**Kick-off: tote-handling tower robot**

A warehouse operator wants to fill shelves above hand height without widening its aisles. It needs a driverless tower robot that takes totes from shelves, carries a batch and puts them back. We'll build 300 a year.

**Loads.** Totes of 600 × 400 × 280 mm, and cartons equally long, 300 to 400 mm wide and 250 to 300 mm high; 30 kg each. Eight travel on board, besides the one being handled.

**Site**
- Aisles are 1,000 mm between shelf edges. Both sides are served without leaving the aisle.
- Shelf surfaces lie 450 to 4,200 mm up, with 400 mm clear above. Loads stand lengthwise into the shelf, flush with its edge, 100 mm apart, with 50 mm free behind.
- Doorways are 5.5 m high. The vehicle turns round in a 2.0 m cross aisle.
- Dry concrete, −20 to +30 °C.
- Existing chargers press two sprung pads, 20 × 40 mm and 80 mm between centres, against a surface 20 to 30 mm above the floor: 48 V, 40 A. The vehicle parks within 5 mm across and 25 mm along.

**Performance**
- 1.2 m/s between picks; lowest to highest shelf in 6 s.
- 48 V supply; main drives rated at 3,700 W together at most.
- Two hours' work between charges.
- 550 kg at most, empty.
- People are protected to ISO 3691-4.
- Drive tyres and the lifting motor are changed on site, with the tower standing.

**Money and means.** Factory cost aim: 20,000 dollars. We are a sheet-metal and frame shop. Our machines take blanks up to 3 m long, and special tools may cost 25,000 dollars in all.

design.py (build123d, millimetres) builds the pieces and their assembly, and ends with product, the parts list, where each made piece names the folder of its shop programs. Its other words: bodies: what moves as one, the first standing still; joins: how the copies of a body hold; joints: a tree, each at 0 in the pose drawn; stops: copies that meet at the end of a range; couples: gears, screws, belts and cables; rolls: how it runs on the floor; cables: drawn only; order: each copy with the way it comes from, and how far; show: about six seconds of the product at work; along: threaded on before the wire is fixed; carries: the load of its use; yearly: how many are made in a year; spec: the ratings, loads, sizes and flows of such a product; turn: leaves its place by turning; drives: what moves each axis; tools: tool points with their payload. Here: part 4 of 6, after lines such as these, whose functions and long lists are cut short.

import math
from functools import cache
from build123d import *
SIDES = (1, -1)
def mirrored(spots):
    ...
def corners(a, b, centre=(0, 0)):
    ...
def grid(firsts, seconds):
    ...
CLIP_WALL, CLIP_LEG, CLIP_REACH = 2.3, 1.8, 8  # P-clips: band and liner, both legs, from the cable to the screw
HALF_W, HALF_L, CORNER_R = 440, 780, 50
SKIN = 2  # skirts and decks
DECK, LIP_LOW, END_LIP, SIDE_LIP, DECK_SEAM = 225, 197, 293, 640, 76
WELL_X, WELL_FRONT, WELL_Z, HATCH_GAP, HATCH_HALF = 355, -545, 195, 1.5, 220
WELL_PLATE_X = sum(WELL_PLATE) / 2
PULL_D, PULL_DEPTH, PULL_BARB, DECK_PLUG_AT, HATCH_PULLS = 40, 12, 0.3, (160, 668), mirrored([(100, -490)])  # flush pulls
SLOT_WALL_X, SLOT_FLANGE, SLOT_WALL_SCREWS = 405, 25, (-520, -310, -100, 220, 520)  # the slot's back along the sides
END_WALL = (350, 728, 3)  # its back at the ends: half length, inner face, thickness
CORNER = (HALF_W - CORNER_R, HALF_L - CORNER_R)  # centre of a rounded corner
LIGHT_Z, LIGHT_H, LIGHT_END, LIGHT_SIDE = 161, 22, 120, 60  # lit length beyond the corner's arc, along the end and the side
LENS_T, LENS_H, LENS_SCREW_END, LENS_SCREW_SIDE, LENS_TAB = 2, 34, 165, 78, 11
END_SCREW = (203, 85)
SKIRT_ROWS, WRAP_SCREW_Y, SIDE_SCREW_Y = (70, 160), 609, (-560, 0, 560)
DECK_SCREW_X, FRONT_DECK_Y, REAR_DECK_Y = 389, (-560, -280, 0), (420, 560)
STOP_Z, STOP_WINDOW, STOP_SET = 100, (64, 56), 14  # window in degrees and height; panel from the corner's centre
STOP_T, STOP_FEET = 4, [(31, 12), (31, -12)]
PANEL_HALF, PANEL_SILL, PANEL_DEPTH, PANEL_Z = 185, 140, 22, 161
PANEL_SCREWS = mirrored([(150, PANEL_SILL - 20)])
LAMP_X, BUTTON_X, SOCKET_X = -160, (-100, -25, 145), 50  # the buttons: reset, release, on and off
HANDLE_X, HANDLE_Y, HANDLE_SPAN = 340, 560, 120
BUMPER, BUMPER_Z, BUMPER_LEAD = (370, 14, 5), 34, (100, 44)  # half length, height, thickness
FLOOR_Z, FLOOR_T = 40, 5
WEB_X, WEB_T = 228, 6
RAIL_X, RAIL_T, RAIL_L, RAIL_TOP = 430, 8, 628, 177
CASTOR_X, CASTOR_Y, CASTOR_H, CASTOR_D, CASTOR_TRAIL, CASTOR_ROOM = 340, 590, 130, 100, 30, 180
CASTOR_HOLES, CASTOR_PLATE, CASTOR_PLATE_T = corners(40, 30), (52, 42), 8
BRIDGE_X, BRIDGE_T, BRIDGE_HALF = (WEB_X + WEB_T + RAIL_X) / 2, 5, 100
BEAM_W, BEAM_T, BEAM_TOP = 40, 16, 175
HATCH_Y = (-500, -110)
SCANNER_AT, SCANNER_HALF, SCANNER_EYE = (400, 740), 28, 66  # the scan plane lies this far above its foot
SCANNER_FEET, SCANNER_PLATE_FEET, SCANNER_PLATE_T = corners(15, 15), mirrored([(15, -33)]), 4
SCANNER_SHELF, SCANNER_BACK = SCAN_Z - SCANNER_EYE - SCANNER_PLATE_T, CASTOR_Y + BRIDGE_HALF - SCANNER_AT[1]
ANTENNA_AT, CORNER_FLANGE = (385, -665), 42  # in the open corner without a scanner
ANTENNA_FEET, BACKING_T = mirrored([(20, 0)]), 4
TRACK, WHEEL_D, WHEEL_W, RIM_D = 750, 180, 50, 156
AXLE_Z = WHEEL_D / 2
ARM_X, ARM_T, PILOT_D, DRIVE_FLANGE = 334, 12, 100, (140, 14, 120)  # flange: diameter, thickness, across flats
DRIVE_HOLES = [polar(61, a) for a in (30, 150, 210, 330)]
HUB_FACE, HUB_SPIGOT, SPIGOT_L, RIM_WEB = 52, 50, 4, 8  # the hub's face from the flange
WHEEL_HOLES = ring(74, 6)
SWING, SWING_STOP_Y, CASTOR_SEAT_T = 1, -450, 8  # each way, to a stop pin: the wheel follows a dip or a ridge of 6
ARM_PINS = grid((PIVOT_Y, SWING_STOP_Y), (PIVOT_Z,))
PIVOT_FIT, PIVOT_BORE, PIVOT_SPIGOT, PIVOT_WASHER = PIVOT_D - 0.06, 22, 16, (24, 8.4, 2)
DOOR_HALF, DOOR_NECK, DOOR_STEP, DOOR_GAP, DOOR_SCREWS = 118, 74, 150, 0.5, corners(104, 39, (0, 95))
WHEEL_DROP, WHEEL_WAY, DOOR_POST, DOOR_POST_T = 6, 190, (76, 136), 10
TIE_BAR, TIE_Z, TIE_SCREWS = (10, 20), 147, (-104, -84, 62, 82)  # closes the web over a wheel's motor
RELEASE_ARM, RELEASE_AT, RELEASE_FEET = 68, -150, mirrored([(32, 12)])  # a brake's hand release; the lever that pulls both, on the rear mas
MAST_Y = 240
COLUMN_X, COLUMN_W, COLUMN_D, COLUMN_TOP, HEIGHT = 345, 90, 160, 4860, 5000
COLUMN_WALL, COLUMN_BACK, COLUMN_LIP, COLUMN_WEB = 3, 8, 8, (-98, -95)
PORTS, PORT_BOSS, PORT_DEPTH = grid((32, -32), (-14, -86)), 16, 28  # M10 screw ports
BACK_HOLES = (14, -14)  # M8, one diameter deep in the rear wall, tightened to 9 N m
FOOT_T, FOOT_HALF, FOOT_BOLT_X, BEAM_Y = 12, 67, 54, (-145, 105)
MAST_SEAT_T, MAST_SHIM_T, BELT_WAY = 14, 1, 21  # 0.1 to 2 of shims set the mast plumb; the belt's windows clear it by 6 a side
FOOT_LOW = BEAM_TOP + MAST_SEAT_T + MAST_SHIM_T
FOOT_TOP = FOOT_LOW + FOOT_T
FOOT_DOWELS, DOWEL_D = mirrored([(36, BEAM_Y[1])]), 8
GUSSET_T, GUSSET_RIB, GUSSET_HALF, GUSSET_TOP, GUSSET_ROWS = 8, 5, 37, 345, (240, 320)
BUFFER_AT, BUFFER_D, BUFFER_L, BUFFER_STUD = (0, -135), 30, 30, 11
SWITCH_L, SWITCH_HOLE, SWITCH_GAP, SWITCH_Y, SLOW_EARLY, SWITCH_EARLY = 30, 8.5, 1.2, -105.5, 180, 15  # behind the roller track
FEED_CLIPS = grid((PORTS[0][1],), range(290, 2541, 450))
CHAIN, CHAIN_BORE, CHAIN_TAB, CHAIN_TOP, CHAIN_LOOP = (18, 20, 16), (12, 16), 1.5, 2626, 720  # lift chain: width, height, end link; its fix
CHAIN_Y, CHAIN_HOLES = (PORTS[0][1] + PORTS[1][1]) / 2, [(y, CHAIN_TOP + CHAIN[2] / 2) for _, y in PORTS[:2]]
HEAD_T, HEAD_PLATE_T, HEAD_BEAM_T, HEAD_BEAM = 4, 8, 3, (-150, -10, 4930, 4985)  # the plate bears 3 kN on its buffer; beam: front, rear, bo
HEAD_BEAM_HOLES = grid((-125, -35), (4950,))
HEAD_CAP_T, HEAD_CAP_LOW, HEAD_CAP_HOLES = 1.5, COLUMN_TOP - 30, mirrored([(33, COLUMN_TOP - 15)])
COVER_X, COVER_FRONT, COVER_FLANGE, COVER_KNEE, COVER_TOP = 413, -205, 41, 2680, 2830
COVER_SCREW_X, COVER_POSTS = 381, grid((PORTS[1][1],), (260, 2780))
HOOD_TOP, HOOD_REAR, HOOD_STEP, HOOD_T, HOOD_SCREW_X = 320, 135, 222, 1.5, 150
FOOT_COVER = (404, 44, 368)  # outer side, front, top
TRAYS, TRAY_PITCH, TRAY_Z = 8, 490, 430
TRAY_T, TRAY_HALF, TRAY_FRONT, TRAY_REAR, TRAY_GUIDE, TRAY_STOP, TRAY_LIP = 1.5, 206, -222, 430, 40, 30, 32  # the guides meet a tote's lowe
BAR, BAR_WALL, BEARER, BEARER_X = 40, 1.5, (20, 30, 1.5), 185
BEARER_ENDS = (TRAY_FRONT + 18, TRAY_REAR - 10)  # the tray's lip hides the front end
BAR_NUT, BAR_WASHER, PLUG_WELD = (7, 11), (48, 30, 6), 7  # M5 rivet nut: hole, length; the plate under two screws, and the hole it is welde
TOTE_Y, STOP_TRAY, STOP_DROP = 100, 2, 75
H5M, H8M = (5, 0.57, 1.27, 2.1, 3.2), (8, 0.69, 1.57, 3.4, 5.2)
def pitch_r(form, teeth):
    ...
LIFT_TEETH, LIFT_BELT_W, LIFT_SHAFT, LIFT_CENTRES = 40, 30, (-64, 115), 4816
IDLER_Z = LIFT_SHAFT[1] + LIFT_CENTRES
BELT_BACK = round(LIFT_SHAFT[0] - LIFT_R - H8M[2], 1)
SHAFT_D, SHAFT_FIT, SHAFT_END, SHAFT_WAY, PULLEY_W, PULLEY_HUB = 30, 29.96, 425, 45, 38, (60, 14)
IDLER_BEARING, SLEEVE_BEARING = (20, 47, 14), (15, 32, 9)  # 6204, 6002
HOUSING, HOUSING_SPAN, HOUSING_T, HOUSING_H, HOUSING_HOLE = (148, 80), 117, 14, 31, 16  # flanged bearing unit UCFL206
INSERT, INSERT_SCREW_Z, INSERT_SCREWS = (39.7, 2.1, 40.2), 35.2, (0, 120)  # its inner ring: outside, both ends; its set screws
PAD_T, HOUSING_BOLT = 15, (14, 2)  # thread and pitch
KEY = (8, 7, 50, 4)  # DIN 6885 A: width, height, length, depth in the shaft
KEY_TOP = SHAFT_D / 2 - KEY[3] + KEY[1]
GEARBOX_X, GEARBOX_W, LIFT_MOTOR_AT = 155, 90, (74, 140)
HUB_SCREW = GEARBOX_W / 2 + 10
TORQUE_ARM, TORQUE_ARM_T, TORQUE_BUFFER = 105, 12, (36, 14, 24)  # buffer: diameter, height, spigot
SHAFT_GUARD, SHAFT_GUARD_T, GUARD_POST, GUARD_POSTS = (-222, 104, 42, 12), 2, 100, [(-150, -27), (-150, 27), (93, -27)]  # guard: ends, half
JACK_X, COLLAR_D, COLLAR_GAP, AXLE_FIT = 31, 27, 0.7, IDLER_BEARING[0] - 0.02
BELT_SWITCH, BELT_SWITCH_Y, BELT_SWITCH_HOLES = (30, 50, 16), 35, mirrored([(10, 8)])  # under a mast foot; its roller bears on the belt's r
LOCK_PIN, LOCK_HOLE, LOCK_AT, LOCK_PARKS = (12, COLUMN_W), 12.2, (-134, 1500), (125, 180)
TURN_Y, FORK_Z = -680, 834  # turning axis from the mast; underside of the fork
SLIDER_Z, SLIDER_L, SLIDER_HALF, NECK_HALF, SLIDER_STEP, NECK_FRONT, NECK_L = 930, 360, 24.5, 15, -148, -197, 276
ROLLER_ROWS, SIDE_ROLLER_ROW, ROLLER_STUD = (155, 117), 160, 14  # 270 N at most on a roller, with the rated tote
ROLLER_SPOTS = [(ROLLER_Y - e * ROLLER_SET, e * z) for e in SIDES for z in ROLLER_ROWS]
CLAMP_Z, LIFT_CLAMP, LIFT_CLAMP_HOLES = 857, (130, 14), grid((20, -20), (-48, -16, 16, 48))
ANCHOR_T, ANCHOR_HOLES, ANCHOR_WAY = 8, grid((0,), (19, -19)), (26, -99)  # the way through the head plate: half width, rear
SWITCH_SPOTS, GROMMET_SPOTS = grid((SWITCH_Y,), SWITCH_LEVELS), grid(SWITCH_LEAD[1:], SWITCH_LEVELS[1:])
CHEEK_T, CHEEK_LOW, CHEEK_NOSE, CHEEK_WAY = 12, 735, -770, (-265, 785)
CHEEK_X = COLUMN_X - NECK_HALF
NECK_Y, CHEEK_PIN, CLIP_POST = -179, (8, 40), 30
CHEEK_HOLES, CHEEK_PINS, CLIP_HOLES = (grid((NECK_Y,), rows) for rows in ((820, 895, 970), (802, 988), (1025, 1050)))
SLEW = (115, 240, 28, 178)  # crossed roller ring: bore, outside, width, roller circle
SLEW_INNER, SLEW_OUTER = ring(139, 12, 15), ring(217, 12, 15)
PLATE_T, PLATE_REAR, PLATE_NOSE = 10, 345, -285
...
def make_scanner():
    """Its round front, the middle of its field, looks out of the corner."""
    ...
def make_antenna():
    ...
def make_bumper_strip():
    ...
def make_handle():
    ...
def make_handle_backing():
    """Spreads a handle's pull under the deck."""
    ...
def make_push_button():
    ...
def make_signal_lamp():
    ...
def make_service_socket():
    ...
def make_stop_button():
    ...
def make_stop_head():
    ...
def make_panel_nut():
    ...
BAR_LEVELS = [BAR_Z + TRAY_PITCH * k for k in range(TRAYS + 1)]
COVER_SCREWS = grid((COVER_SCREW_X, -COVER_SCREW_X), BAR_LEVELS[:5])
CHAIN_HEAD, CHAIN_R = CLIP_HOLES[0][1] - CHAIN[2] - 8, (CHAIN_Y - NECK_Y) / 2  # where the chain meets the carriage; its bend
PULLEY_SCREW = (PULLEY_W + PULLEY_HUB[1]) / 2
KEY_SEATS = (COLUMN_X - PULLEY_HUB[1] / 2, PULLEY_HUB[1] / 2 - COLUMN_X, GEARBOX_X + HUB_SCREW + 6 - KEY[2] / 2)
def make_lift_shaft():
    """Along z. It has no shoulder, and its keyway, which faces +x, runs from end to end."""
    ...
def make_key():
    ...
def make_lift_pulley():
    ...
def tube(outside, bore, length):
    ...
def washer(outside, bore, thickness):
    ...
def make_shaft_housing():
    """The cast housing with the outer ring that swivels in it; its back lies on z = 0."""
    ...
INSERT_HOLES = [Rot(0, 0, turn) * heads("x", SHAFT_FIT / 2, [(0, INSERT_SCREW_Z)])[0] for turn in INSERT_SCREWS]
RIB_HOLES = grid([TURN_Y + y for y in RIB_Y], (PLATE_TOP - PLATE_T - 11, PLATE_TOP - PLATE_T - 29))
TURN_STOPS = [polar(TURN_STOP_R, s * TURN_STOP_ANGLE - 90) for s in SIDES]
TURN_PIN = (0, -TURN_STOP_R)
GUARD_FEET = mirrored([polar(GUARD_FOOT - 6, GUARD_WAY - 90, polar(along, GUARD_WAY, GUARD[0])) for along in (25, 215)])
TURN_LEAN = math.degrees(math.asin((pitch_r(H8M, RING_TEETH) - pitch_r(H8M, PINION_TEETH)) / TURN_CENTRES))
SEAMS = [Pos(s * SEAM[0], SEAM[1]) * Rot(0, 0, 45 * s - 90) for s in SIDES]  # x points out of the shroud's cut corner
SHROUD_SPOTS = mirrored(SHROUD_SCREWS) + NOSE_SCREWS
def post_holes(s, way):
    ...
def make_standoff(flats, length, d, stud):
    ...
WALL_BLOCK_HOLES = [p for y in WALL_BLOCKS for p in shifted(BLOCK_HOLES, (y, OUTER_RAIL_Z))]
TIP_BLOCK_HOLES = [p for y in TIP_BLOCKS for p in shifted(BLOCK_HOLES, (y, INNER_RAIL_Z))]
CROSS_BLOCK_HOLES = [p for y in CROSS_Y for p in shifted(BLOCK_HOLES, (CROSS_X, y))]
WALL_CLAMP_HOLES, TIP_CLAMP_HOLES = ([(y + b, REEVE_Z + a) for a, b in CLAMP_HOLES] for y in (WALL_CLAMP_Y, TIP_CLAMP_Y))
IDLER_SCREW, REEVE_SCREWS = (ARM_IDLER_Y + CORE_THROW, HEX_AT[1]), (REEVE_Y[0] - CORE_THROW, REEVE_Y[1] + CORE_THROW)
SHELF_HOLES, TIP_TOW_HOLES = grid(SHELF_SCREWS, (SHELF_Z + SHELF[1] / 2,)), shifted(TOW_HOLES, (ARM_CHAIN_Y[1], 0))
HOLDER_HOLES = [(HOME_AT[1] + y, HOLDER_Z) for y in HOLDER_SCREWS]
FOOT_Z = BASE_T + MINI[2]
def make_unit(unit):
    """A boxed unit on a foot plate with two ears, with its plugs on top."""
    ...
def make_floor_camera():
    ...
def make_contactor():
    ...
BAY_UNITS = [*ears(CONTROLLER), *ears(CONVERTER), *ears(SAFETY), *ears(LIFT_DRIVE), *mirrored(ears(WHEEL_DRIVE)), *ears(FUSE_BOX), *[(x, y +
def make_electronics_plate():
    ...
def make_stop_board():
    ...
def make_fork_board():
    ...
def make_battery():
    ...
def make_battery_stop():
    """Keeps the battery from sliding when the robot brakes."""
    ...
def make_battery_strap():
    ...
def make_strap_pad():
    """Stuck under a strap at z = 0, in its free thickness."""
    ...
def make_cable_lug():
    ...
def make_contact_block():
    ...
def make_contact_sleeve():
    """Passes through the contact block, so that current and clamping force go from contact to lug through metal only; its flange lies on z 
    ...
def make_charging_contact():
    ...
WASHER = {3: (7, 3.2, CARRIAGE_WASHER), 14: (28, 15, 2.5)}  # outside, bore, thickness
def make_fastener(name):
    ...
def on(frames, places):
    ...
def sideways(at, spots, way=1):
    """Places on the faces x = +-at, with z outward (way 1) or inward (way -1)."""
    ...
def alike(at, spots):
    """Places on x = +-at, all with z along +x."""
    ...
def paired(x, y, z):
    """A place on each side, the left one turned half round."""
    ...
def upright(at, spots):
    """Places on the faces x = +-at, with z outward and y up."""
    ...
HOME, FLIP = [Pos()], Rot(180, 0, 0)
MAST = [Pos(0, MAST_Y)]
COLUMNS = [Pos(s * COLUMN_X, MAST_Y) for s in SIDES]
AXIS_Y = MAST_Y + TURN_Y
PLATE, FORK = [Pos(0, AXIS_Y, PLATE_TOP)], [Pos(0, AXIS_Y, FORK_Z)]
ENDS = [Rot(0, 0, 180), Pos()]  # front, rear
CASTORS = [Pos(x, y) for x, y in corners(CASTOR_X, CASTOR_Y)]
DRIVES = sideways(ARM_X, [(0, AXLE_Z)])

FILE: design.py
SCANNERS = [end * Pos(*SCANNER_AT, SCANNER_SHELF) for end in ENDS]
LIGHTS = [Pos(x, y, LIGHT_Z) * Rot(0, 0, math.degrees(math.atan2(y / abs(y), x / abs(x)))) * Rot(180 * (x * y > 0), 0, 0) for x, y in corners(*CORNER)]
TRAY_PLACES = [Pos(0, MAST_Y, TRAY_Z + TRAY_PITCH * k) for k in range(TRAYS)]
HANGER = TRAY_PLACES[STOP_TRAY] * Pos(0, 0, -TRAY_T - BEARER[1])
STOPS = on(STOP_CORNERS, heads("x", STOP_SET, [(0, STOP_Z)])) + on([HANGER], heads("y", TRAY_REAR - 12, [(0, -STOP_DROP)]))
PANEL = {name: heads("y", HALF_L - PANEL_DEPTH, grid(xs, (PANEL_Z,))) for name, xs in (("Push button", BUTTON_X), ("Signal lamp", (LAMP_X,)), ("Service socket", (SOCKET_X,)))}
SHAFT = heads("x", 0, [(SHAFT_Y, LIFT_SHAFT[1])])
HOUSINGS = [place * Rot(0, 0, 90 - 135 * s) for s, place in zip(SIDES, sideways(RAIL_X - PAD_T, [(SHAFT_Y, LIFT_SHAFT[1])], -1))]
INSERTS = on(sideways(RAIL_X - PAD_T, [(SHAFT_Y, LIFT_SHAFT[1])], -1), [Rot(0, 0, -INSERT_SCREWS[1] / 2)])
LIFT_PULLEYS = sideways(COLUMN_X, [(SHAFT_Y, LIFT_SHAFT[1])], -1)
BELT_SWITCHES = on(COLUMNS, heads("z", FOOT_LOW, [(0, BELT_SWITCH_Y)], -1))
IDLERS = alike(COLUMN_X, [(SHAFT_Y, IDLER_Z)])
IDLER_SIDES = [Pos(), Rot(0, 180, 0)]
SLIDERS = on(COLUMNS, [Pos(0, 0, SLIDER_Z)])
ROLLERS = on(SLIDERS, sideways(SLIDER_HALF, ROLLER_SPOTS)) + on(SLIDERS[:1], heads("y", SLIDER_STEP, grid((0,), (SIDE_ROLLER_ROW, -SIDE_ROLLER_ROW)), -1))  # only the right column guides sideways
LIFT_CLAMPS = on(COLUMNS, heads("y", BELT_BACK, [(0, CLAMP_Z)], -1))
SWITCHES = on(COLUMNS[:1], heads("x", -SLIDER_HALF - SWITCH_GAP, SWITCH_SPOTS)) + on(PLATE, heads("z", FORK_Z - PLATE_TOP - TURN_PEG[1] - 1, [TURN_PIN]))
CLIP_X, RIB_LOW = COLUMN_X + NECK_HALF + CLIP_POST, -PLATE_T - RIB[1]
COLUMN_CLIPS = [place * Rot(0, 0, 180) for place in on(MAST, sideways(COLUMN_X + COLUMN_W / 2, FEED_CLIPS))]
SEATS = on(COLUMNS, [Pos(0, y, BEAM_TOP) * Rot(0, 0, 180 * (y < 0)) for y in BEAM_Y])
RIB_CLIPS = [place * Rot(0, 0, turn) for place, turn in zip(on(PLATE, heads("z", RIB_LOW, grid(RIB_CLIP_X, RIB_Y[:1]), -1)), (0, 180))]
COIL_FEET = [PLATE[0] * heads("z", -PLATE_T, COIL_POSTS[:1], -1)[0] * Rot(0, 0, -90), FORK[0] * Pos(*COIL_POSTS[1], BASE_T)]
COIL_CLIPS = on(COIL_FEET, [Pos(0, 0, COIL_POST)])
ANTENNA = [Pos(*ANTENNA_AT, CASTOR_H + BRIDGE_T)]
REAR_BEAM = [Pos(0, MAST_Y + BEAM_Y[1], BEAM_TOP)]
RELEASE = on(REAR_BEAM, [Pos(RELEASE_AT, 0)])
HANDLES = paired(HANDLE_X, HANDLE_Y, DECK)
SLEEVES = heads("z", FLOOR_Z - FLOOR_T, CONTACT_SPOTS)
LUGS = on(SLEEVES[1::2], [Pos(0, 0, CONTACT_SLEEVE[2])])
CONTACT_WASHERS = on(SLEEVES[::2], [Pos(0, 0, CONTACT_SLEEVE[2])]) + on(LUGS, [Pos(0, 0, CABLE_LUG[0])])
TORQUE_TOP, GUARD_Z = FLOOR_Z + 2 * TORQUE_BUFFER[1] + TORQUE_ARM_T, FLOOR_Z + GUARD_POST
DECK_SCREWS, WELL_SCREWS = mirrored(grid((DECK_SCREW_X,), FRONT_DECK_Y + REAR_DECK_Y)), mirrored(grid((END_SCREW[0], WELL_PLATE_X), HATCH_Y))
TURN_MOTOR = on(PLATE, [Pos(0, TURN_CENTRES, -PLATE_T)])
PINION_PHASE = Rot(0, 0, 180 - TURN_LEAN + math.degrees(TURN_CENTRES * math.cos(math.radians(TURN_LEAN)) / pitch_r(H8M, PINION_TEETH)))  # in mesh with the belt
MIDDLE_OUT, MIDDLE_IN, TIP_IN, WALL_OUT = MIDDLE_X + MIDDLE_T / 2, MIDDLE_X - MIDDLE_T / 2, TIP_X - TIP_T / 2, WALL_X + WALL_T
WALL_CLAMPS = [place * Rot(0, 0, 90) for place in on(FORK, sideways(WALL_X - PACKING_T, [(WALL_CLAMP_Y, REEVE_Z)]))]
TIP_CLAMPS = [place * Rot(0, 0, 90) for place in on(FORK, sideways(TIP_IN + TIP_T + PACKING_T, [(TIP_CLAMP_Y, REEVE_Z)], -1))]
DOGS = on(FORK, paired(ARM_BELT_X, DOG_Y, DOG_Z))
FRONT_IDLERS = on(FORK, sideways(ARM_BELT_X, [(ARM_IDLER_Y, HEX_AT[1])], -1))
REEVE_IDLERS = on(FORK, [Pos(s * MIDDLE_X, y, REEVE_Z) * Rot(0, 0, math.copysign(90, y)) for s in SIDES for y in REEVE_Y])
ARM_PULLEYS = on(FORK, upright(ARM_BELT_X, [HEX_AT]))
ARM_CHAIN_ENDS = on(FORK, [Pos(s * ARM_CHAIN_X, y, z - way * ARM_CHAIN[1] / 2) * Rot(0, 90 - 90 * way, 0) for y, z, way in zip(ARM_CHAIN_Y, ARM_CHAIN_Z, SIDES) for s in SIDES])
FINGERS = on(FORK, [Plane((s * TIP_X, e * BLOCK_Y, FINGER_Z), x_dir=(-e, 0, 0), z_dir=(0, e, 0)).location for s in SIDES for e in SIDES])
FINGER_POSES = [place * Rot(0, 0, turn) for place, turn in zip(FINGERS, (0, 90, 0, -90))]
HEX, LEAD_SCREW = on(FORK, heads("x", 0, [HEX_AT])), on(FORK, heads("x", 0, [LEAD_AT]))
BOARDS = [Pos(*STOP_BOARD[0], BAY_Z), FORK[0] * Pos(*FORK_BOARD[0], BASE_T)]
BOARD_SPOTS = [frame * Pos(*spot) for frame, board in zip(BOARDS, (STOP_BOARD, FORK_BOARD)) for spot in board_holes(board)]
CONTACT_Z = FLOOR_Z - FLOOR_T - CONTACT_BLOCK[2]

PLACES = {
    "Floor plate": HOME,
    "Front web": [Pos(s * (WEB_X + WEB_T / 2), 0) for s in SIDES],
    "Rear web": [Pos(s * (WEB_X + WEB_T / 2), 0) for s in SIDES],
    "Web tie": [Pos(s * (WEB_X + WEB_T + TIE_BAR[0] / 2), 0, TIE_Z) for s in SIDES],
    "Front rail": [Pos(s * (RAIL_X + RAIL_T / 2), 0) for s in SIDES],
    "Side rail": [Pos(s * (RAIL_X + RAIL_T / 2), 0) for s in SIDES],
    "Door post": [Pos(s * (RAIL_X - DOOR_POST_T / 2), 0) for s in SIDES],
    "Bearing pad": [Pos(s * (RAIL_X - PAD_T / 2), 0) for s in SIDES],
    "Wheel door": paired(RAIL_X + RAIL_T / 2, 0, 0),
    "Castor bridge": paired(BRIDGE_X, CASTOR_Y, 0),
    "Corner bracket": [Pos(s * BRIDGE_X, -CASTOR_Y) for s in SIDES],
    "Mast beam": [Pos(0, MAST_Y + y, BEAM_TOP) for y in BEAM_Y],
    "Mast seat": SEATS,
    "Mast shim": on(SEATS, [Pos(0, 0, MAST_SEAT_T)]),
    "End wall": on(ENDS, [Pos(0, END_WALL[1])]),
    "Well lug": [Pos(s * WELL_PLATE_X, y, WELL_Z - SKIN) * Rot(0, 0, 90 + 90 * s) for s in SIDES for y in HATCH_Y],
    "Lug": [place * Rot(0, 0, 90 - 90 * s) for s in SIDES for place in [*heads("z", WELL_Z - SKIN, grid((s * END_SCREW[0],), HATCH_Y)), *[heads("y", e * (HALF_L - SKIN), [(s * END_SCREW[0], END_SCREW[1])], e)[0] for e in SIDES]]],
    "Castor plate": on(CASTORS, [Pos(0, 0, CASTOR_H)]),
    "Castor fork": on(CASTORS, [Pos(0, 0, CASTOR_H)]),
    "Castor wheels": on(CASTORS, heads("x", 0, [(CASTOR_TRAIL, CASTOR_D / 2)])),
    "Swing arm": alike(ARM_X + ARM_T / 2, [(0, AXLE_Z)]),
    "Castor seat": on(CASTORS[1::2], [Pos(0, 0, CASTOR_H)]),
    "Pivot tube": alike(BRIDGE_X, ARM_PINS[:1]),
    "Pivot bush": on(alike(BRIDGE_X, ARM_PINS[:1]), [Pos(0, 0, PIVOT_HALF), FLIP * Pos(0, 0, PIVOT_HALF)]),
    "Pivot pin": sideways(WEB_X + WEB_T, ARM_PINS),
    "Pivot washer": sideways(WEB_X, ARM_PINS, -1),
    "Wheel gearmotor": DRIVES,
    "Wheel hub": DRIVES,
    "Wheel rim": sideways(TRACK / 2, [(0, AXLE_Z)]),
    "Tyre": sideways(TRACK / 2, [(0, AXLE_Z)]),
    "Release lever": RELEASE,
    "Front skirt": ENDS[:1],
    "Rear skirt": ENDS[1:],
    "Side skirt": alike(HALF_W - SKIN / 2, [(0, 0)]),
    "Right slot wall": HOME,
    "Left slot wall": HOME,
    "Light lens": LIGHTS,
    "LED strip": LIGHTS,
    "Bumper strip": on(ENDS, [Pos(0, HALF_L, BUMPER_Z)]),
    "Front deck": HOME,
    "Rear deck": HOME,
    "Hatch": HOME,
    "Hatch pull": heads("z", WELL_Z, HATCH_PULLS),
    "Well plate": [Pos(s * WELL_PLATE_X, 0) for s in SIDES],
    "Deck plug": on(ENDS, [Pos(*DECK_PLUG_AT, DECK)]),
    "Hood": HOME,
    "Rear hood": HOME,
    "Foot cover": [Pos(s * (FOOT_COVER[0] + HOOD_STEP) / 2, 0) for s in SIDES],
    "Handle": HANDLES,
    "Handle backing": on(HANDLES, [Pos(0, 0, -SKIN)]),
    "Control panel": HOME,
    **PANEL,
    "Stop bracket": STOP_CORNERS,
    "Stop button": STOPS,
    "Stop head": STOPS,
    "Panel nut": on(STOPS, [Pos(0, 0, -STOP_T) * FLIP]) + on(sum(PANEL.values(), []), [Pos(0, 0, -SKIN) * FLIP]),
    "Scanner plate": SCANNERS,
    "Scanner": on(SCANNERS, [Pos(0, 0, SCANNER_PLATE_T)]),
    "Antenna": ANTENNA,
    "Electronics plate": HOME,
    "Plate spacer": heads("z", FLOOR_Z, BAY_SCREWS),
    "Controller": [Pos(*CONTROLLER[0], BAY_Z)],
    "Converter": [Pos(*CONVERTER[0], BAY_Z)],
    "Safety controller": [Pos(*SAFETY[0], BAY_Z)],
    "Lift driver": [Pos(*LIFT_DRIVE[0], BAY_Z)],
    "Wheel driver": paired(*WHEEL_DRIVE[0], BAY_Z),
    "Fuse box": [Pos(*FUSE_BOX[0], BAY_Z)],
    "Contactor": heads("z", BAY_Z, CONTACTORS),
    "Braking resistor": [Pos(*RESISTOR[0], FLOOR_Z) * Rot(0, 0, 90)],
    "Camera post": heads("z", FLOOR_Z, ears(FLOOR_CAMERA)),
    "Floor camera": [Pos(*FLOOR_CAMERA[0], FLOOR_Z + CAMERA_POST)],
    "Board post": BOARD_SPOTS,
    "Stop board": [BOARDS[0] * Pos(0, 0, BOARD_POST)],
    "Fork board": [BOARDS[1] * Pos(0, 0, BOARD_POST)],
    "Battery": [Pos(*BATTERY[0], FLOOR_Z)],
    "Battery stop": [Pos(0, BATTERY[0][1] + e * ((BATTERY[2] + BATTERY_STOP[1]) / 2 + BATTERY_GAP), FLOOR_Z) for e in SIDES],
    "Battery strap": [Pos(0, y, FLOOR_Z) for y in STRAP_Y],
    "Strap pad": [Pos(0, y, FLOOR_Z + BATTERY[3] + STRAP_PAD[1]) for y in STRAP_Y],
    "Cable lug": LUGS,
    "Contact sleeve": SLEEVES,
    "Contact washer": CONTACT_WASHERS,
    "Contact block": [Pos(0, CONTACT_Y, FLOOR_Z - FLOOR_T)],
    "Charging contact": [Pos(s * CONTACT_X, CONTACT_Y, CONTACT_Z) for s in SIDES],
    "Lift shaft": SHAFT,
    "Shaft key": on(SHAFT, [Pos(SHAFT_D / 2 - KEY[3], 0, z) for z in KEY_SEATS]),
    "Lift pulley": LIFT_PULLEYS,
    "Shaft housing": HOUSINGS,
    "Shaft bearing inner": INSERTS,
    "Lift gearmotor": [Pos(GEARBOX_X, SHAFT_Y, LIFT_SHAFT[1])],
    "Lift output": on(SHAFT, [Pos(0, 0, GEARBOX_X)]),
    "Torque buffer": [Pos(*TORQUE_AT, FLOOR_Z), Pos(*TORQUE_AT, TORQUE_TOP) * FLIP],
    "Guard post": heads("z", FLOOR_Z, GUARD_SPOTS),
    "Shaft guard": [Pos(0, SHAFT_Y, GUARD_Z)],
    "Belt switch": BELT_SWITCHES,
    "Lock pin": on(REAR_BEAM, [Pos(x, 0) for x in LOCK_PARKS]),
    "Lift belt": on(alike(COLUMN_X, [(SHAFT_Y, LIFT_SHAFT[1])]), [Rot(0, 0, 90)]),
    "Column": COLUMNS,
    "Mast foot": COLUMNS,
    "Gusset plate": COLUMNS,
    "Gusset rib": on(COLUMNS, [Pos(s * (GUSSET_HALF - GUSSET_RIB / 2), 0) for s in SIDES]),
    "Crossbar": [Pos(0, MAST_Y, z) for z in BAR_LEVELS],
    "Tray bearer": on(TRAY_PLACES, [Pos(s * BEARER_X, 0, -TRAY_T) for s in SIDES]),
    "Tray gusset": on(TRAY_PLACES, [Pos(s * BEARER_X, BAR, -TRAY_T - BEARER[1]) for s in SIDES]),
    "Tray": TRAY_PLACES,
    "Bar washer": [place for z in BAR_LEVELS for place in on(COLUMNS, heads("y", BAR_WALL, [(0, z)]))],
    "Bar nut": on(MAST, heads("y", BAR - BAR_NUT[1], COVER_SCREWS)),
    "Bar plug": [place for z in BAR_LEVELS for place in sideways(COLUMN_X + COLUMN_W / 2, [(MAST_Y + BAR / 2, z)])],
    "Bearer plug": on(TRAY_PLACES, heads("y", BEARER_ENDS[1], mirrored([(BEARER_X, -TRAY_T - BEARER[1] / 2)]))),
    "Grommet": on(COLUMNS[:1], heads("x", COLUMN_WALL - COLUMN_W / 2, GROMMET_SPOTS, -1)),
    "Stop hanger": [HANGER],
    "Tote": on(TRAY_PLACES[:2], [Pos(0, TOTE_Y)]),
    "Right side cover": MAST,
    "Left side cover": MAST,
    "Cover spacer": on(MAST, sideways(COLUMN_X + COLUMN_W / 2, COVER_POSTS)),
    "Head plate": COLUMNS,
    "Head cheek": on(COLUMNS, [Pos(s * (COLUMN_W - HEAD_T) / 2, 0) for s in SIDES]),
    "Head cap": COLUMNS,
    "Head beam": MAST,
    "Head pulley": IDLERS,
    "Head axle": IDLERS,
    "Head bearing inner": on(on(IDLERS, IDLER_SIDES), [Pos(0, 0, PULLEY_W / 2 - IDLER_BEARING[2])]),
    "Head bearing outer": on(on(IDLERS, IDLER_SIDES), [Pos(0, 0, PULLEY_W / 2 - IDLER_BEARING[2])]),
    "Axle collar": on(on(IDLERS, IDLER_SIDES), [Pos(0, 0, PULLEY_W / 2)]),
    "Buffer": on(COLUMNS, heads("z", FOOT_TOP, [BUFFER_AT]) + heads("z", COLUMN_TOP, [BUFFER_AT], -1)),
    "Turn stop": on(PLATE, heads("z", 0, TURN_STOPS)),
    "Limit switch": SWITCHES,
    "Slider": SLIDERS,
    "Roller stud": ROLLERS,
    "Roller": ROLLERS,
    "Lift clamp": LIFT_CLAMPS,
    "Belt anchor": LIFT_CLAMPS,
    "Cheek": [Pos(s * (CHEEK_X - CHEEK_T / 2), MAST_Y) for s in SIDES],
    "Cheek pin": on(MAST, sideways(CHEEK_X - CHEEK_T, CHEEK_PINS, -1)),
    "Clip post": on(MAST, sideways(COLUMN_X + NECK_HALF, CLIP_HOLES)),
    "Column clip": COLUMN_CLIPS,
    "Fixed chain end": on(MAST, upright(COLUMN_X + COLUMN_W / 2, [(CHAIN_Y, CHAIN_TOP)])),
    "Moving chain end": on(MAST, upright(CLIP_X, [(NECK_Y, CHAIN_HEAD)])),
    "Carriage clip": RIB_CLIPS,
    "Coil post": COIL_FEET,
    "Coil clip": COIL_CLIPS,
    "Carriage rib": on(PLATE, [Pos(0, y, -PLATE_T) for y in RIB_Y]),
    "Carriage plate": PLATE,
    "Slewing outer ring": PLATE,
    "Slewing inner ring": PLATE,
    "Turn gearmotor": TURN_MOTOR,
    "Turn output": on(TURN_MOTOR, [PINION_PHASE]),
    "Turn pinion": [Pos(0, AXIS_Y + TURN_CENTRES, TURN_BELT_Z) * PINION_PHASE],
    "Turn belt": [Pos(0, AXIS_Y, TURN_BELT_Z) * Rot(0, 0, 90)],
    "Turn driver": on(PLATE, heads("z", -PLATE_T, [TURN_DRIVE[0]], -1)),
    "Junction box": on(PLATE, heads("z", -PLATE_T, [JUNCTION[0]], -1)),
    "Belt guard": PLATE,
    "Turn pulley": FORK,
    "Turn peg": on(FORK, heads("z", 0, [TURN_PIN], -1)),
    "Arm stop pin": on(FORK, heads("z", STOP_PIN[1], mirrored(CROSS_STOPS))),
    "Fork base": FORK,
    "Right shroud": FORK,
    "Left shroud": FORK,
    "End shroud": FORK,
    "Shroud post": on(FORK, SEAMS),
    "Floor post": on(FORK, heads("z", BASE_T, LOAD_POSTS)),
    "Load floor": FORK,
    "Wear strip": on(FORK, [Pos(s * WEAR_X, 0) for s in SIDES]),
    "Lip post": on(FORK, heads("z", BASE_T, LIP_POSTS)),
    "Floor lip": on(FORK, [Pos(s * WEAR_X, 0) for s in SIDES]),

    "Reach gearmotor": on(FORK, [Pos(0, HEX_AT[0], BASE_T)]),
    "Reach output": HEX,
    "Hexagon shaft": HEX,
    "Spacing gearmotor": on(FORK, [Pos(0, LEAD_AT[0], BASE_T)]),
    "Spacing output": LEAD_SCREW,
    "Lead screw": LEAD_SCREW,
    "Lead nut": on(FORK, sideways(WALL_X, [LEAD_AT])),
    "Reach driver": on(FORK, [Pos(*REACH_DRIVE[0], BASE_T) * Rot(0, 0, 90)]),
    "Spacing driver": on(FORK, [Pos(*SPACING_DRIVE[0], BASE_T) * Rot(0, 0, 90)]),
    "Fork camera": on(FORK, [Pos(*FORK_CAMERA[0], BASE_T)]),
    "Load sensor": on(FORK, [Pos(*LOAD_SENSOR[0], BASE_T)]),
    "Cross rail": on(FORK, heads("z", BASE_T, mirrored(grid((CROSS_RAIL_X,), CROSS_Y)))),
    "Cross carriage": on(FORK, heads("z", BASE_T, mirrored(grid((CROSS_X,), CROSS_Y)))),
    "Right arm wall": FORK,
    "Left arm wall": FORK,
    "Bearing cup": on(FORK, sideways(WALL_X, [HEX_AT])),
    "Sleeve bearing inner": on(FORK, sideways(WALL_X - SLEEVE_BEARING[2], [HEX_AT])),
    "Sleeve bearing outer": on(FORK, sideways(WALL_X - SLEEVE_BEARING[2], [HEX_AT])),
    "Drive sleeve": on(FORK, sideways(WALL_X, [HEX_AT])),
    "Arm pulley": ARM_PULLEYS,
    "Arm idler": FRONT_IDLERS + REEVE_IDLERS,
    "Idler core": FRONT_IDLERS + REEVE_IDLERS,
    "Idler spacer": on(FORK, sideways(WALL_X, [IDLER_SCREW], -1)),
    "Case post": on(FORK, sideways(WALL_X, CASE_POSTS, -1)),
    "Right belt case": FORK,
    "Left belt case": FORK,
    "Arm buffer": on(FORK, sideways(WALL_X, ARM_BUFFERS, -1)),
    "Drive belt": on(FORK, alike(ARM_BELT_X, [HEX_AT])),
    "Reeving belt": on(FORK, [Pos(s * MIDDLE_X, REEVE_Y[0], REEVE_Z) * Rot(0, 0, 90) for s in SIDES]),
    "Belt clamp": DOGS + WALL_CLAMPS + TIP_CLAMPS,
    "Clamp packing": WALL_CLAMPS + TIP_CLAMPS,
    "Drive dog": DOGS,
    "Middle stage": on(FORK, [Pos(s * MIDDLE_X, 0) for s in SIDES]),
    "Arm rail": on(FORK, sideways(MIDDLE_OUT, [(ARM_RAIL_Y, OUTER_RAIL_Z)]) + sideways(MIDDLE_IN, [(ARM_RAIL_Y, INNER_RAIL_Z)], -1)),
    "Arm carriage": on(FORK, sideways(MIDDLE_OUT, grid(WALL_BLOCKS, (OUTER_RAIL_Z,))) + sideways(MIDDLE_IN, grid(TIP_BLOCKS, (INNER_RAIL_Z,)), -1)),
    "Tip stage": on(FORK, [Pos(s * TIP_X, 0) for s in SIDES]),
    "Guide strip": on(FORK, sideways(TIP_IN, [(0, GUIDE_Z)], -1)),
    "Chain shelf": on(FORK, [Pos(s * ARM_CHAIN_X, 0) for s in SIDES]),
    "Switch holder": on(FORK, paired(*HOME_AT, HOLDER_Z)),
    "Arm switch": on(FORK, heads("z", TIP_LOW - SWITCH_GAP, mirrored([HOME_AT]))),
    "Chain tow": on(FORK, paired(TIP_IN + TIP_T, ARM_CHAIN_Y[1], 0)),
    "Arm chain end": ARM_CHAIN_ENDS,
    "Finger block": FINGERS,
    "Finger bush": on(FINGERS, [Pos(0, 0, z - FINGER_BUSH[2]) for z in (BLOCK_CHEEK, BLOCK_L)]),
    "Finger pivot": FINGER_POSES,
    "Finger motor": FINGERS,
    "Finger shaft": FINGER_POSES,
    "Finger": on(FINGER_POSES, [Pos(0, 0, BLOCK_CHEEK + SLOT_PLAY / 2)]),
}

# Each set of standard fasteners: its size, and where its copies seat. Whatever has no nylon-insert nut goes in with medium thread locker
FASTENERS = {
    "Castor screw": ("ISO4762 M8x30", on(CASTORS, heads("z", CASTOR_H - CASTOR_PLATE_T, CASTOR_HOLES, -1))),
    "Castor nut": ("ISO10511 M8", [castor * place for castor, t in zip(CASTORS, (BRIDGE_T, CASTOR_SEAT_T) * 2) for place in heads("z", CASTOR_H + t, CASTOR_HOLES)]),
    "Tie screw": ("ISO4762 M8x16", sideways(WEB_X, grid(TIE_SCREWS, (TIE_Z,)), -1)),
    "Door screw": ("ISO10642 M8x20", sideways(RAIL_X + RAIL_T, DOOR_SCREWS)),
    "Release screw": ("ISO4762 M5x12", on(RELEASE, heads("z", EAR_T, RELEASE_FEET))),
    "Wheel drive screw": ("ISO4762 M8x25", on(DRIVES, heads("z", -DRIVE_FLANGE[1], DRIVE_HOLES, -1))),
    "Wheel screw": ("ISO4762 M6x16", on(DRIVES, heads("z", HUB_FACE + RIM_WEB, WHEEL_HOLES))),
    "Pivot screw": ("ISO4762 M8x16", sideways(WEB_X - PIVOT_WASHER[2], ARM_PINS, -1)),
    "Skirt screw": ("ISO7380 M5x8", on(ENDS, heads("y", HALF_L, mirrored([END_SCREW]))) + sideways(HALF_W, grid(SIDE_SCREW_Y + (WRAP_SCREW_Y, -WRAP_SCREW_Y), SKIRT_ROWS))),
    "Lens screw": ("ISO7380 M4x10", on(LIGHTS, LENS_HOLES)),
    "Lens nut": ("ISO10511 M4", on(on(LIGHTS, LENS_HOLES), [Pos(0, 0, -SKIN - LENS_T) * FLIP])),
    "Slot wall screw": ("ISO7380 M4x8", heads("z", RAIL_TOP + SKIN, mirrored(grid((RAIL_X + RAIL_T / 2,), SLOT_WALL_SCREWS)))),
    "Slot wall nut": ("CLINCH M5", heads("z", DECK - 2 * SKIN, DECK_SCREWS, -1)),
    "Deck screw": ("ISO7380 M5x8", heads("z", DECK, DECK_SCREWS) + heads("z", WELL_Z, WELL_SCREWS)),
    "Hood screw": ("ISO7380 M4x6", heads("z", WELL_Z + HOOD_T, HOOD_FEET[0]) + heads("z", HOOD_TOP + HOOD_T, HOOD_LAP_SCREWS) + heads("z", DECK + HOOD_T, HOOD_FEET[1] + FOOT_COVER_FEET)),
    "Hood nut": ("CLINCH M4", heads("z", HOOD_TOP - HOOD_T, HOOD_LAP_SCREWS, -1)),
    "Hatch nut": ("CLINCH M4", heads("z", WELL_Z - SKIN, HOOD_FEET[0], -1)),
    "Deck nut": ("CLINCH M4", heads("z", DECK - SKIN, HOOD_FEET[1] + FOOT_COVER_FEET, -1)),
    "Panel clinch nut": ("CLINCH M4", heads("y", HALF_L - 2 * SKIN, PANEL_SCREWS, -1)),
    "Handle screw": ("ISO4762 M6x16", heads("z", DECK - SKIN - BACKING_T, HANDLE_HOLES, -1)),
    "Panel screw": ("ISO7380 M4x6", heads("y", HALF_L, PANEL_SCREWS)),
    "Stop bracket screw": ("ISO4762 M5x10", on(STOP_CORNERS, heads("z", FLOOR_Z + STOP_T, STOP_FEET))),
    "Scanner screw": ("ISO4762 M4x10", on(SCANNERS, heads("z", 0, SCANNER_FEET, -1))),
    "Scanner plate screw": ("ISO4762 M5x10", on(SCANNERS, heads("y", SCANNER_BACK + SCANNER_PLATE_T, SCANNER_PLATE_FEET)) + on(ANTENNA, heads("z", SCANNER_PLATE_T, ANTENNA_FEET))),
    "Bay screw": ("ISO4762 M5x16", heads("z", BAY_Z, BAY_SCREWS)),
    "Unit screw": ("ISO4762 M4x8", heads("z", BAY_Z + EAR_T, BAY_UNITS) + heads("z", FLOOR_Z + EAR_T, ears(RESISTOR, True)) + heads("z", FLOOR_Z + CAMERA_POST + EAR_T, ears(FLOOR_CAMERA))),
    "Board screw": ("ISO4762 M3x6", on(BOARD_SPOTS, [Pos(0, 0, BOARD_POST + BOARD_T)])),
    "Strap screw": ("ISO4762 M5x8", heads("z", FLOOR_Z + SKIN, STRAP_SCREWS)),
    "Contact block screw": ("ISO7380 M5x12", heads("z", CONTACT_Z, shifted(CONTACT_BLOCK_HOLES, (0, CONTACT_Y)), -1)),
    "Contact stud": ("ISO10642 M6x30", heads("z", CONTACT_Z - CONTACT[2], CONTACT_SPOTS, -1)),
    "Contact nut": ("ISO10511 M6", on(CONTACT_WASHERS[:2], [Pos(0, 0, CONTACT_WASHER[2])])),
    "Lug nut": ("ISO10511 M6", on(CONTACT_WASHERS[2:], [Pos(0, 0, CONTACT_WASHER[2])])),
    "Housing washer": ("ISO7089 M14", sideways(RAIL_X - PAD_T - HOUSING_T, HOUSING_HOLES, -1)),
    "Housing screw": ("ISO4017 M14x30", sideways(RAIL_X - PAD_T - HOUSING_T - WASHER[14][2], HOUSING_HOLES, -1)),
    "Bearing set screw": ("ISO4026 M6x6", on(on(INSERTS, INSERT_HOLES), [Pos(0, 0, 6)])),
    "Belt switch screw": ("ISO4762 M4x25", on(BELT_SWITCHES, heads("z", BELT_SWITCH[2], BELT_SWITCH_HOLES))),
    "Gearbox screw": ("ISO4762 M10x60", heads("z", FLOOR_Z - FLOOR_T, [TORQUE_AT], -1)),
    "Gearbox nut": ("ISO10511 M10", heads("z", TORQUE_TOP, [TORQUE_AT])),
    "Shaft guard screw": ("ISO7380 M5x10", heads("z", GUARD_Z + SHAFT_GUARD_T, GUARD_SPOTS)),
    "Foot screw": ("ISO4762 M10x35", on(COLUMNS, heads("z", FOOT_LOW, PORTS, -1))),
    "Gusset screw": ("ISO4762 M8x16", on(COLUMNS, heads("y", GUSSET_T, grid(BACK_HOLES, GUSSET_ROWS)))),
    "Mast dowel": ("ISO2338 8x24", on(COLUMNS[:1], heads("z", BEAM_TOP, FOOT_DOWELS))),
    "Mast screw": ("ISO4762 M10x25", on(COLUMNS, heads("z", FOOT_TOP, grid((FOOT_BOLT_X, -FOOT_BOLT_X), BEAM_Y)))),
    "Crossbar screw": ("ISO4762 M8x16", on(COLUMNS, heads("y", BAR_WALL + BAR_WASHER[2], grid(BACK_HOLES, BAR_LEVELS)))),
    "Side cover screw": ("ISO7380 M5x8", on(MAST, heads("y", BAR + SKIN, COVER_SCREWS))),
    "Cover post screw": ("ISO7380 M5x30", on(MAST, sideways(COVER_X, COVER_POSTS))),
    "Head screw": ("ISO4762 M10x30", on(COLUMNS, heads("z", COLUMN_TOP + HEAD_PLATE_T, PORTS))),
    "Jack screw": ("ISO4017 M8x90", on(COLUMNS, heads("z", COLUMN_TOP + HEAD_PLATE_T + 90, grid((JACK_X, -JACK_X), LIFT_SHAFT[:1])))),
    "Head beam screw": ("ISO4762 M6x16", on(MAST, sideways(COLUMN_X - COLUMN_W / 2 - HEAD_BEAM_T, HEAD_BEAM_HOLES, -1))),
    "Head beam nut": ("ISO10511 M6", on(MAST, sideways(COLUMN_X - COLUMN_W / 2 + HEAD_T, HEAD_BEAM_HOLES))),
    "Switch nut": ("ISO4035 M8x1", on(COLUMNS[:1], heads("x", -COLUMN_W / 2, SWITCH_SPOTS, -1))),
    "Home switch nut": ("ISO4035 M8x1", on(PLATE, heads("z", 0, [TURN_PIN]) + heads("z", -PLATE_T, [TURN_PIN], -1))),
    "Head cap screw": ("ISO7380 M5x8", on(COLUMNS, heads("y", -COLUMN_D - HEAD_CAP_T, HEAD_CAP_HOLES, -1))),
    "Lift clamp screw": ("ISO7380 M4x20", on(LIFT_CLAMPS, heads("z", -LIFT_CLAMP[1], LIFT_CLAMP_HOLES, -1))),
    "Anchor screw": ("ISO4762 M8x80", on(COLUMNS, heads("y", NECK_FRONT, shifted(ANCHOR_HOLES, (0, CLAMP_Z)), -1))),
    "Cheek screw": ("ISO4762 M10x30", on(MAST, sideways(CHEEK_X - CHEEK_T, CHEEK_HOLES, -1))),
    "Column clip screw": ("ISO7380 M5x10", on(COLUMN_CLIPS, [Pos(0, 0, CLIP_LEG)])),
    "Fixed chain screw": ("ISO7380 M5x10", on(MAST, sideways(COLUMN_X + COLUMN_W / 2 + CHAIN_TAB, CHAIN_HOLES))),
    "Moving chain screw": ("ISO7380 M5x10", on(MAST, sideways(CLIP_X + CHAIN_TAB, CLIP_HOLES))),
    "Carriage clip screw": ("ISO7380 M5x10", on(RIB_CLIPS, [Pos(0, 0, CLIP_LEG)])),
    "Coil clip screw": ("ISO7380 M5x10", on(COIL_CLIPS, [Pos(0, 0, CLIP_LEG)])),
    "Rib screw": ("ISO4762 M6x25", on(MAST, sideways(CHEEK_X, RIB_HOLES))),
    "Plate screw": ("ISO4762 M6x20", on(PLATE, heads("z", 0, PLATE_SCREWS + grid((RIB_SCREW_X, -RIB_SCREW_X), RIB_Y)))),
    "Outer ring screw": ("ISO4762 M8x30", on(PLATE, heads("z", SLEW[2] - 8.6, SLEW_OUTER))),
    "Turn motor screw": ("ISO4762 M5x20", on(TURN_MOTOR, heads("z", PLATE_T, TURN_HOLES))),
    "Turn driver screw": ("ISO4762 M4x10", on(PLATE, heads("z", -PLATE_T - EAR_T, ears(TURN_DRIVE), -1))),
    "Junction screw": ("ISO4762 M4x10", on(PLATE, heads("z", -PLATE_T - EAR_T, ears(JUNCTION), -1))),
    "Inner ring screw": ("ISO4762 M8x35", on(FORK, heads("z", BASE_T, SLEW_INNER))),
    "Turn stop screw": ("ISO7380 M8x35", on(PLATE, heads("z", TURN_STOP[1], TURN_STOPS))),
    "Guard screw": ("ISO7380 M4x10", on(PLATE, heads("z", GUARD_T, GUARD_FEET))),
    "Pinion set screw": ("ISO4026 M5x12", on(PLACES["Turn pinion"], heads("y", 19, [(0, 0)]))),
    "Peg screw": ("ISO10642 M8x20", on(FORK, heads("z", BASE_T, [TURN_PIN]))),
    "Shroud nut": ("CLINCH M5", on(FORK, heads("z", BASE_T + SHROUD_T, SHROUD_SPOTS))),
    "Shroud screw": ("ISO10642 M5x14", on(FORK, heads("z", 0, SHROUD_SPOTS, -1))),
    "Post screw": ("ISO7380 M4x8", on(FORK, [place for way in SIDES for s in SIDES for place in post_holes(s, way)])),
    "Floor screw": ("ISO10642 M5x16", on(FORK, heads("z", LOAD_Z, LOAD_POSTS))),
    "Lip screw": ("ISO10642 M5x25", on(FORK, heads("z", LOAD_Z, LIP_POSTS))),
    "Reach motor screw": ("ISO4762 M5x14", on(FORK, heads("z", BASE_T + 6, shifted(REACH_FEET, (0, HEX_AT[0]))))),
    "Spacing motor screw": ("ISO4762 M4x12", on(FORK, heads("z", BASE_T + 6, shifted(SPACING_FEET, (0, LEAD_AT[0]))))),
    "Lift set screw": ("ISO4026 M6x8", on(SHAFT, heads("x", KEY_TOP + 8, [(0, GEARBOX_X + HUB_SCREW)])) + on(LIFT_PULLEYS, heads("x", KEY_TOP + 8, [(0, PULLEY_SCREW)]))),
    "Pulley set screw": ("ISO4026 M4x5", on(ARM_PULLEYS, heads("y", SLEEVE_FLATS / 2 + 5, [(0, ARM_HUB_SCREW)]))),
    "Reach set screw": ("ISO4026 M5x6", on(HEX, heads("y", 11, [(0, 39)]))),
    "Spacing set screw": ("ISO4026 M5x5", on(LEAD_SCREW, heads("y", 11, [(0, 29)]))),
    "Fork unit screw": ("ISO4762 M4x10", on(FORK, heads("z", BASE_T + EAR_T, ears(REACH_DRIVE, True) + ears(SPACING_DRIVE, True) + ears(FORK_CAMERA) + ears(LOAD_SENSOR)))),
    "Cross rail screw": ("ISO4762 M3x12", on(FORK, heads("z", BASE_T + 5.5, mirrored(grid(CROSS_HOLES, CROSS_Y))))),
    "Wall foot screw": ("ISO4762 M3x8", on(FORK, heads("z", FOOT_Z + WALL_T, mirrored(CROSS_BLOCK_HOLES)))),
    "Wall carriage screw": ("ISO4762 M3x8", on(FORK, sideways(WALL_OUT, WALL_BLOCK_HOLES))),
    "Cup screw": ("ISO7380 M4x16", on(FORK, sideways(WALL_OUT, shifted(CUP_HOLES, HEX_AT)))),
    "Lead nut screw": ("ISO7380 M4x12", on(FORK, sideways(WALL_OUT, shifted(NUT_HOLES, LEAD_AT)))),
    "Wall clamp screw": ("ISO7380 M4x16", on(FORK, sideways(WALL_OUT, WALL_CLAMP_HOLES))),
    "Front idler screw": ("ISO4762 M5x50", on(FRONT_IDLERS, [Pos(CORE_THROW, 0, CORE_TOP)])),
    "Arm buffer screw": ("ISO4762 M5x25", on(FORK, sideways(WALL_X - ARM_BUFFER[1], ARM_BUFFERS, -1))),
    "Case screw": ("ISO7380 M5x10", on(FORK, sideways(CASE_X - CASE_T, CASE_POSTS, -1))),
    "Reeving idler screw": ("ISO4762 M5x30", on(REEVE_IDLERS, [Pos(CORE_THROW, 0, CORE_TOP)])),
    "Outer rail screw": ("ISO4762 M3x12", on(FORK, sideways(MIDDLE_OUT + 5.5, grid(ARM_RAIL_HOLES, (OUTER_RAIL_Z,))))),
    "Inner rail screw": ("ISO4762 M3x12", on(FORK, sideways(MIDDLE_IN - 5.5, grid(ARM_RAIL_HOLES, (INNER_RAIL_Z,)), -1))),
    "Dog screw": ("ISO4762 M5x10", on(FORK, sideways(MIDDLE_OUT + DOG_T, shifted(DOG_HOLES, (DOG_Y, 0))))),
    "Dog clamp screw": ("ISO7380 M4x10", on(DOGS, heads("z", DOG_T, CLAMP_HOLES))),
    "Tip carriage washer": ("ISO7089 M3", on(FORK, sideways(TIP_IN, TIP_BLOCK_HOLES, -1))),
    "Tip carriage screw": ("ISO4762 M3x10", on(FORK, sideways(TIP_IN - CARRIAGE_WASHER, TIP_BLOCK_HOLES, -1))),
    "Tip clamp screw": ("ISO7380 M4x20", on(FORK, sideways(TIP_IN, TIP_CLAMP_HOLES, -1))),
    "Guide screw": ("ISO7380 M5x12", on(FORK, sideways(TIP_IN - GUIDE[0] + GUIDE_POCKET[1], grid(GUIDE_HOLES, (GUIDE_Z,)), -1))),
    "Shelf screw": ("ISO7380 M4x16", on(FORK, sideways(WALL_OUT, SHELF_HOLES))),
    "Holder screw": ("ISO7380 M4x12", on(FORK, sideways(WALL_OUT, HOLDER_HOLES))),
    "Arm switch nut": ("ISO4035 M8x1", on(FORK, heads("z", HOLDER_Z - HOLDER[1] / 2, mirrored([HOME_AT]), -1))),
    "Tow screw": ("ISO7380 M4x8", on(FORK, sideways(TIP_IN + TIP_T + TOW_T, TIP_TOW_HOLES))),
    "Arm chain screw": ("ISO10642 M3x6", on(ARM_CHAIN_ENDS, [Pos(0, 0, (ARM_CHAIN[1] - ARM_CHAIN_BORE[1]) / 2)])),

    "Block screw": ("ISO7380 M4x20", on(FINGERS, heads("x", BLOCK_W / 2, [(y, z) for z, y in BLOCK_SCREWS]))),
    "Finger motor screw": ("ISO4762 M3x10", on(FINGERS, heads("z", -FINGER_FLANGE, FINGER_MOTOR_HOLES, -1))),
}
PLACES.update({name: places for name, (_, places) in FASTENERS.items()})


def placed(name, piece=None):
    piece = make_fastener(FASTENERS[name][0]) if piece is None else piece
    return [place * piece for place in PLACES[name]]


if __name__ == "__main__":
    assembly = Compound(children=[
        *placed("Floor plate", make_floor_plate()),  # Floor plate
        *placed("Front web", make_front_web()),  # Front web
        *placed("Rear web", make_rear_web()),  # Rear web
        *placed("Web tie", make_web_tie()),  # Web tie
        *placed("Front rail", make_front_rail()),  # Front rail
        *placed("Side rail", make_side_rail()),  # Side rail
        *placed("Door post", make_door_post()),  # Door post
        *placed("Bearing pad", make_bearing_pad()),  # Bearing pad
        *placed("Wheel door", make_wheel_door()),  # Wheel door
        *placed("Castor bridge", make_castor_bridge()),  # Castor bridge
        *placed("Corner bracket", make_corner_bracket()),  # Corner bracket
        *placed("Mast beam", make_mast_beam()),  # Mast beam
        *placed("Mast seat", make_mast_seat()),  # Mast seat
        *placed("Mast shim", make_mast_shim()),  # Mast shim
        *placed("End wall", make_end_wall()),  # End wall
        *placed("Well lug", make_well_lug()),  # Well lug
        *placed("Lug", make_lug()),  # Lug
        *placed("Castor plate", make_castor_plate()),  # Castor plate
        *placed("Castor fork", make_castor_fork()),  # Castor fork
        *placed("Castor wheels", make_castor_wheels()),  # Castor wheels
        *placed("Swing arm", make_swing_arm()),  # Swing arm
        *placed("Castor seat", make_castor_seat()),  # Castor seat
        *placed("Pivot tube", make_pivot_tube()),  # Pivot tube
        *placed("Pivot bush", make_pivot_bush()),  # Pivot bush
        *placed("Pivot pin", make_pivot_pin()),  # Pivot pin
        *placed("Pivot washer", washer(*PIVOT_WASHER)),  # Pivot washer
        *placed("Wheel gearmotor", make_wheel_gearmotor()),  # Wheel gearmotor
        *placed("Wheel hub", make_wheel_hub()),  # Wheel hub
        *placed("Wheel rim", make_wheel_rim()),  # Wheel rim
        *placed("Tyre", make_tyre()),  # Tyre
        *placed("Release lever", make_release_lever()),  # Release lever
        *placed("Front skirt", make_front_skirt()),  # Front skirt
        *placed("Rear skirt", make_rear_skirt()),  # Rear skirt
        *placed("Side skirt", make_side_skirt()),  # Side skirt
        *placed("Right slot wall", make_right_slot_wall()),  # Right slot wall
        *placed("Left slot wall", make_left_slot_wall()),  # Left slot wall
        *placed("Light lens", make_light_lens()),  # Light lens
        *placed("LED strip", make_led_strip()),  # LED strip
        *placed("Bumper strip", make_bumper_strip()),  # Bumper strip
        *placed("Front deck", make_front_deck()),  # Front deck
        *placed("Rear deck", make_rear_deck()),  # Rear deck
        *placed("Hatch", make_hatch()),  # Hatch
        *placed("Hatch pull", make_flush_pull()),  # Hatch pull
        *placed("Well plate", make_well_plate()),  # Well plate
        *placed("Deck plug", make_flush_pull()),  # Deck plug
        *placed("Hood", make_hood()),  # Hood
        *placed("Rear hood", make_rear_hood()),  # Rear hood
        *placed("Foot cover", make_foot_cover()),  # Foot cover
        *placed("Handle", make_handle()),  # Handle
        *placed("Handle backing", make_handle_backing()),  # Handle backing
        *placed("Control panel", make_control_panel()),  # Control panel
        *placed("Push button", make_push_button()),  # Push button
        *placed("Signal lamp", make_signal_lamp()),  # Signal lamp
        *placed("Service socket", make_service_socket()),  # Service socket
        *placed("Stop bracket", make_stop_bracket()),  # Stop bracket
        *placed("Stop button", make_stop_button()),  # Stop button
        *placed("Stop head", make_stop_head()),  # Stop head
        *placed("Panel nut", make_panel_nut()),  # Panel nut
        *placed("Scanner plate", make_scanner_plate()),  # Scanner plate
        *placed("Scanner", make_scanner()),  # Scanner
        *placed("Antenna", make_antenna()),  # Antenna
        *placed("Electronics plate", make_electronics_plate()),  # Electronics plate
        *placed("Plate spacer", tube(12, 5.3, BAY[4])),  # Plate spacer
        *placed("Controller", make_unit(CONTROLLER)),  # Controller
        *placed("Converter", make_unit(CONVERTER)),  # Converter
        *placed("Safety controller", make_unit(SAFETY)),  # Safety controller
        *placed("Lift driver", make_unit(LIFT_DRIVE)),  # Lift driver
        *placed("Wheel driver", make_unit(WHEEL_DRIVE)),  # Wheel driver
        *placed("Fuse box", make_unit(FUSE_BOX)),  # Fuse box
        *placed("Contactor", make_contactor()),  # Contactor
        *placed("Braking resistor", make_unit(RESISTOR)),  # Braking resistor
        *placed("Camera post", make_standoff(7, CAMERA_POST, 4, 6)),  # Camera post
        *placed("Floor camera", make_floor_camera()),  # Floor camera
        *placed("Board post", make_standoff(5.5, BOARD_POST, 3, 5)),  # Board post
        *placed("Stop board", make_stop_board()),  # Stop board
        *placed("Fork board", make_fork_board()),  # Fork board
        *placed("Battery", make_battery()),  # Battery
        *placed("Battery stop", make_battery_stop()),  # Battery stop
        *placed("Battery strap", make_battery_strap()),  # Battery strap
        *placed("Strap pad", make_strap_pad()),  # Strap pad
        *placed("Cable lug", make_cable_lug()),  # Cable lug
        *placed("Contact sleeve", make_contact_sleeve()),  # Contact sleeve
        *placed("Contact washer", washer(*CONTACT_WASHER)),  # Contact washer
        *placed("Contact block", make_contact_block()),  # Contact block
        *placed("Charging contact", make_charging_contact()),  # Charging contact
        *placed("Lift shaft", make_lift_shaft()),  # Lift shaft
        *placed("Shaft key", make_key()),  # Shaft key
        *placed("Lift pulley", make_lift_pulley()),  # Lift pulley
        *placed("Shaft housing", make_shaft_housing()),  # Shaft housing
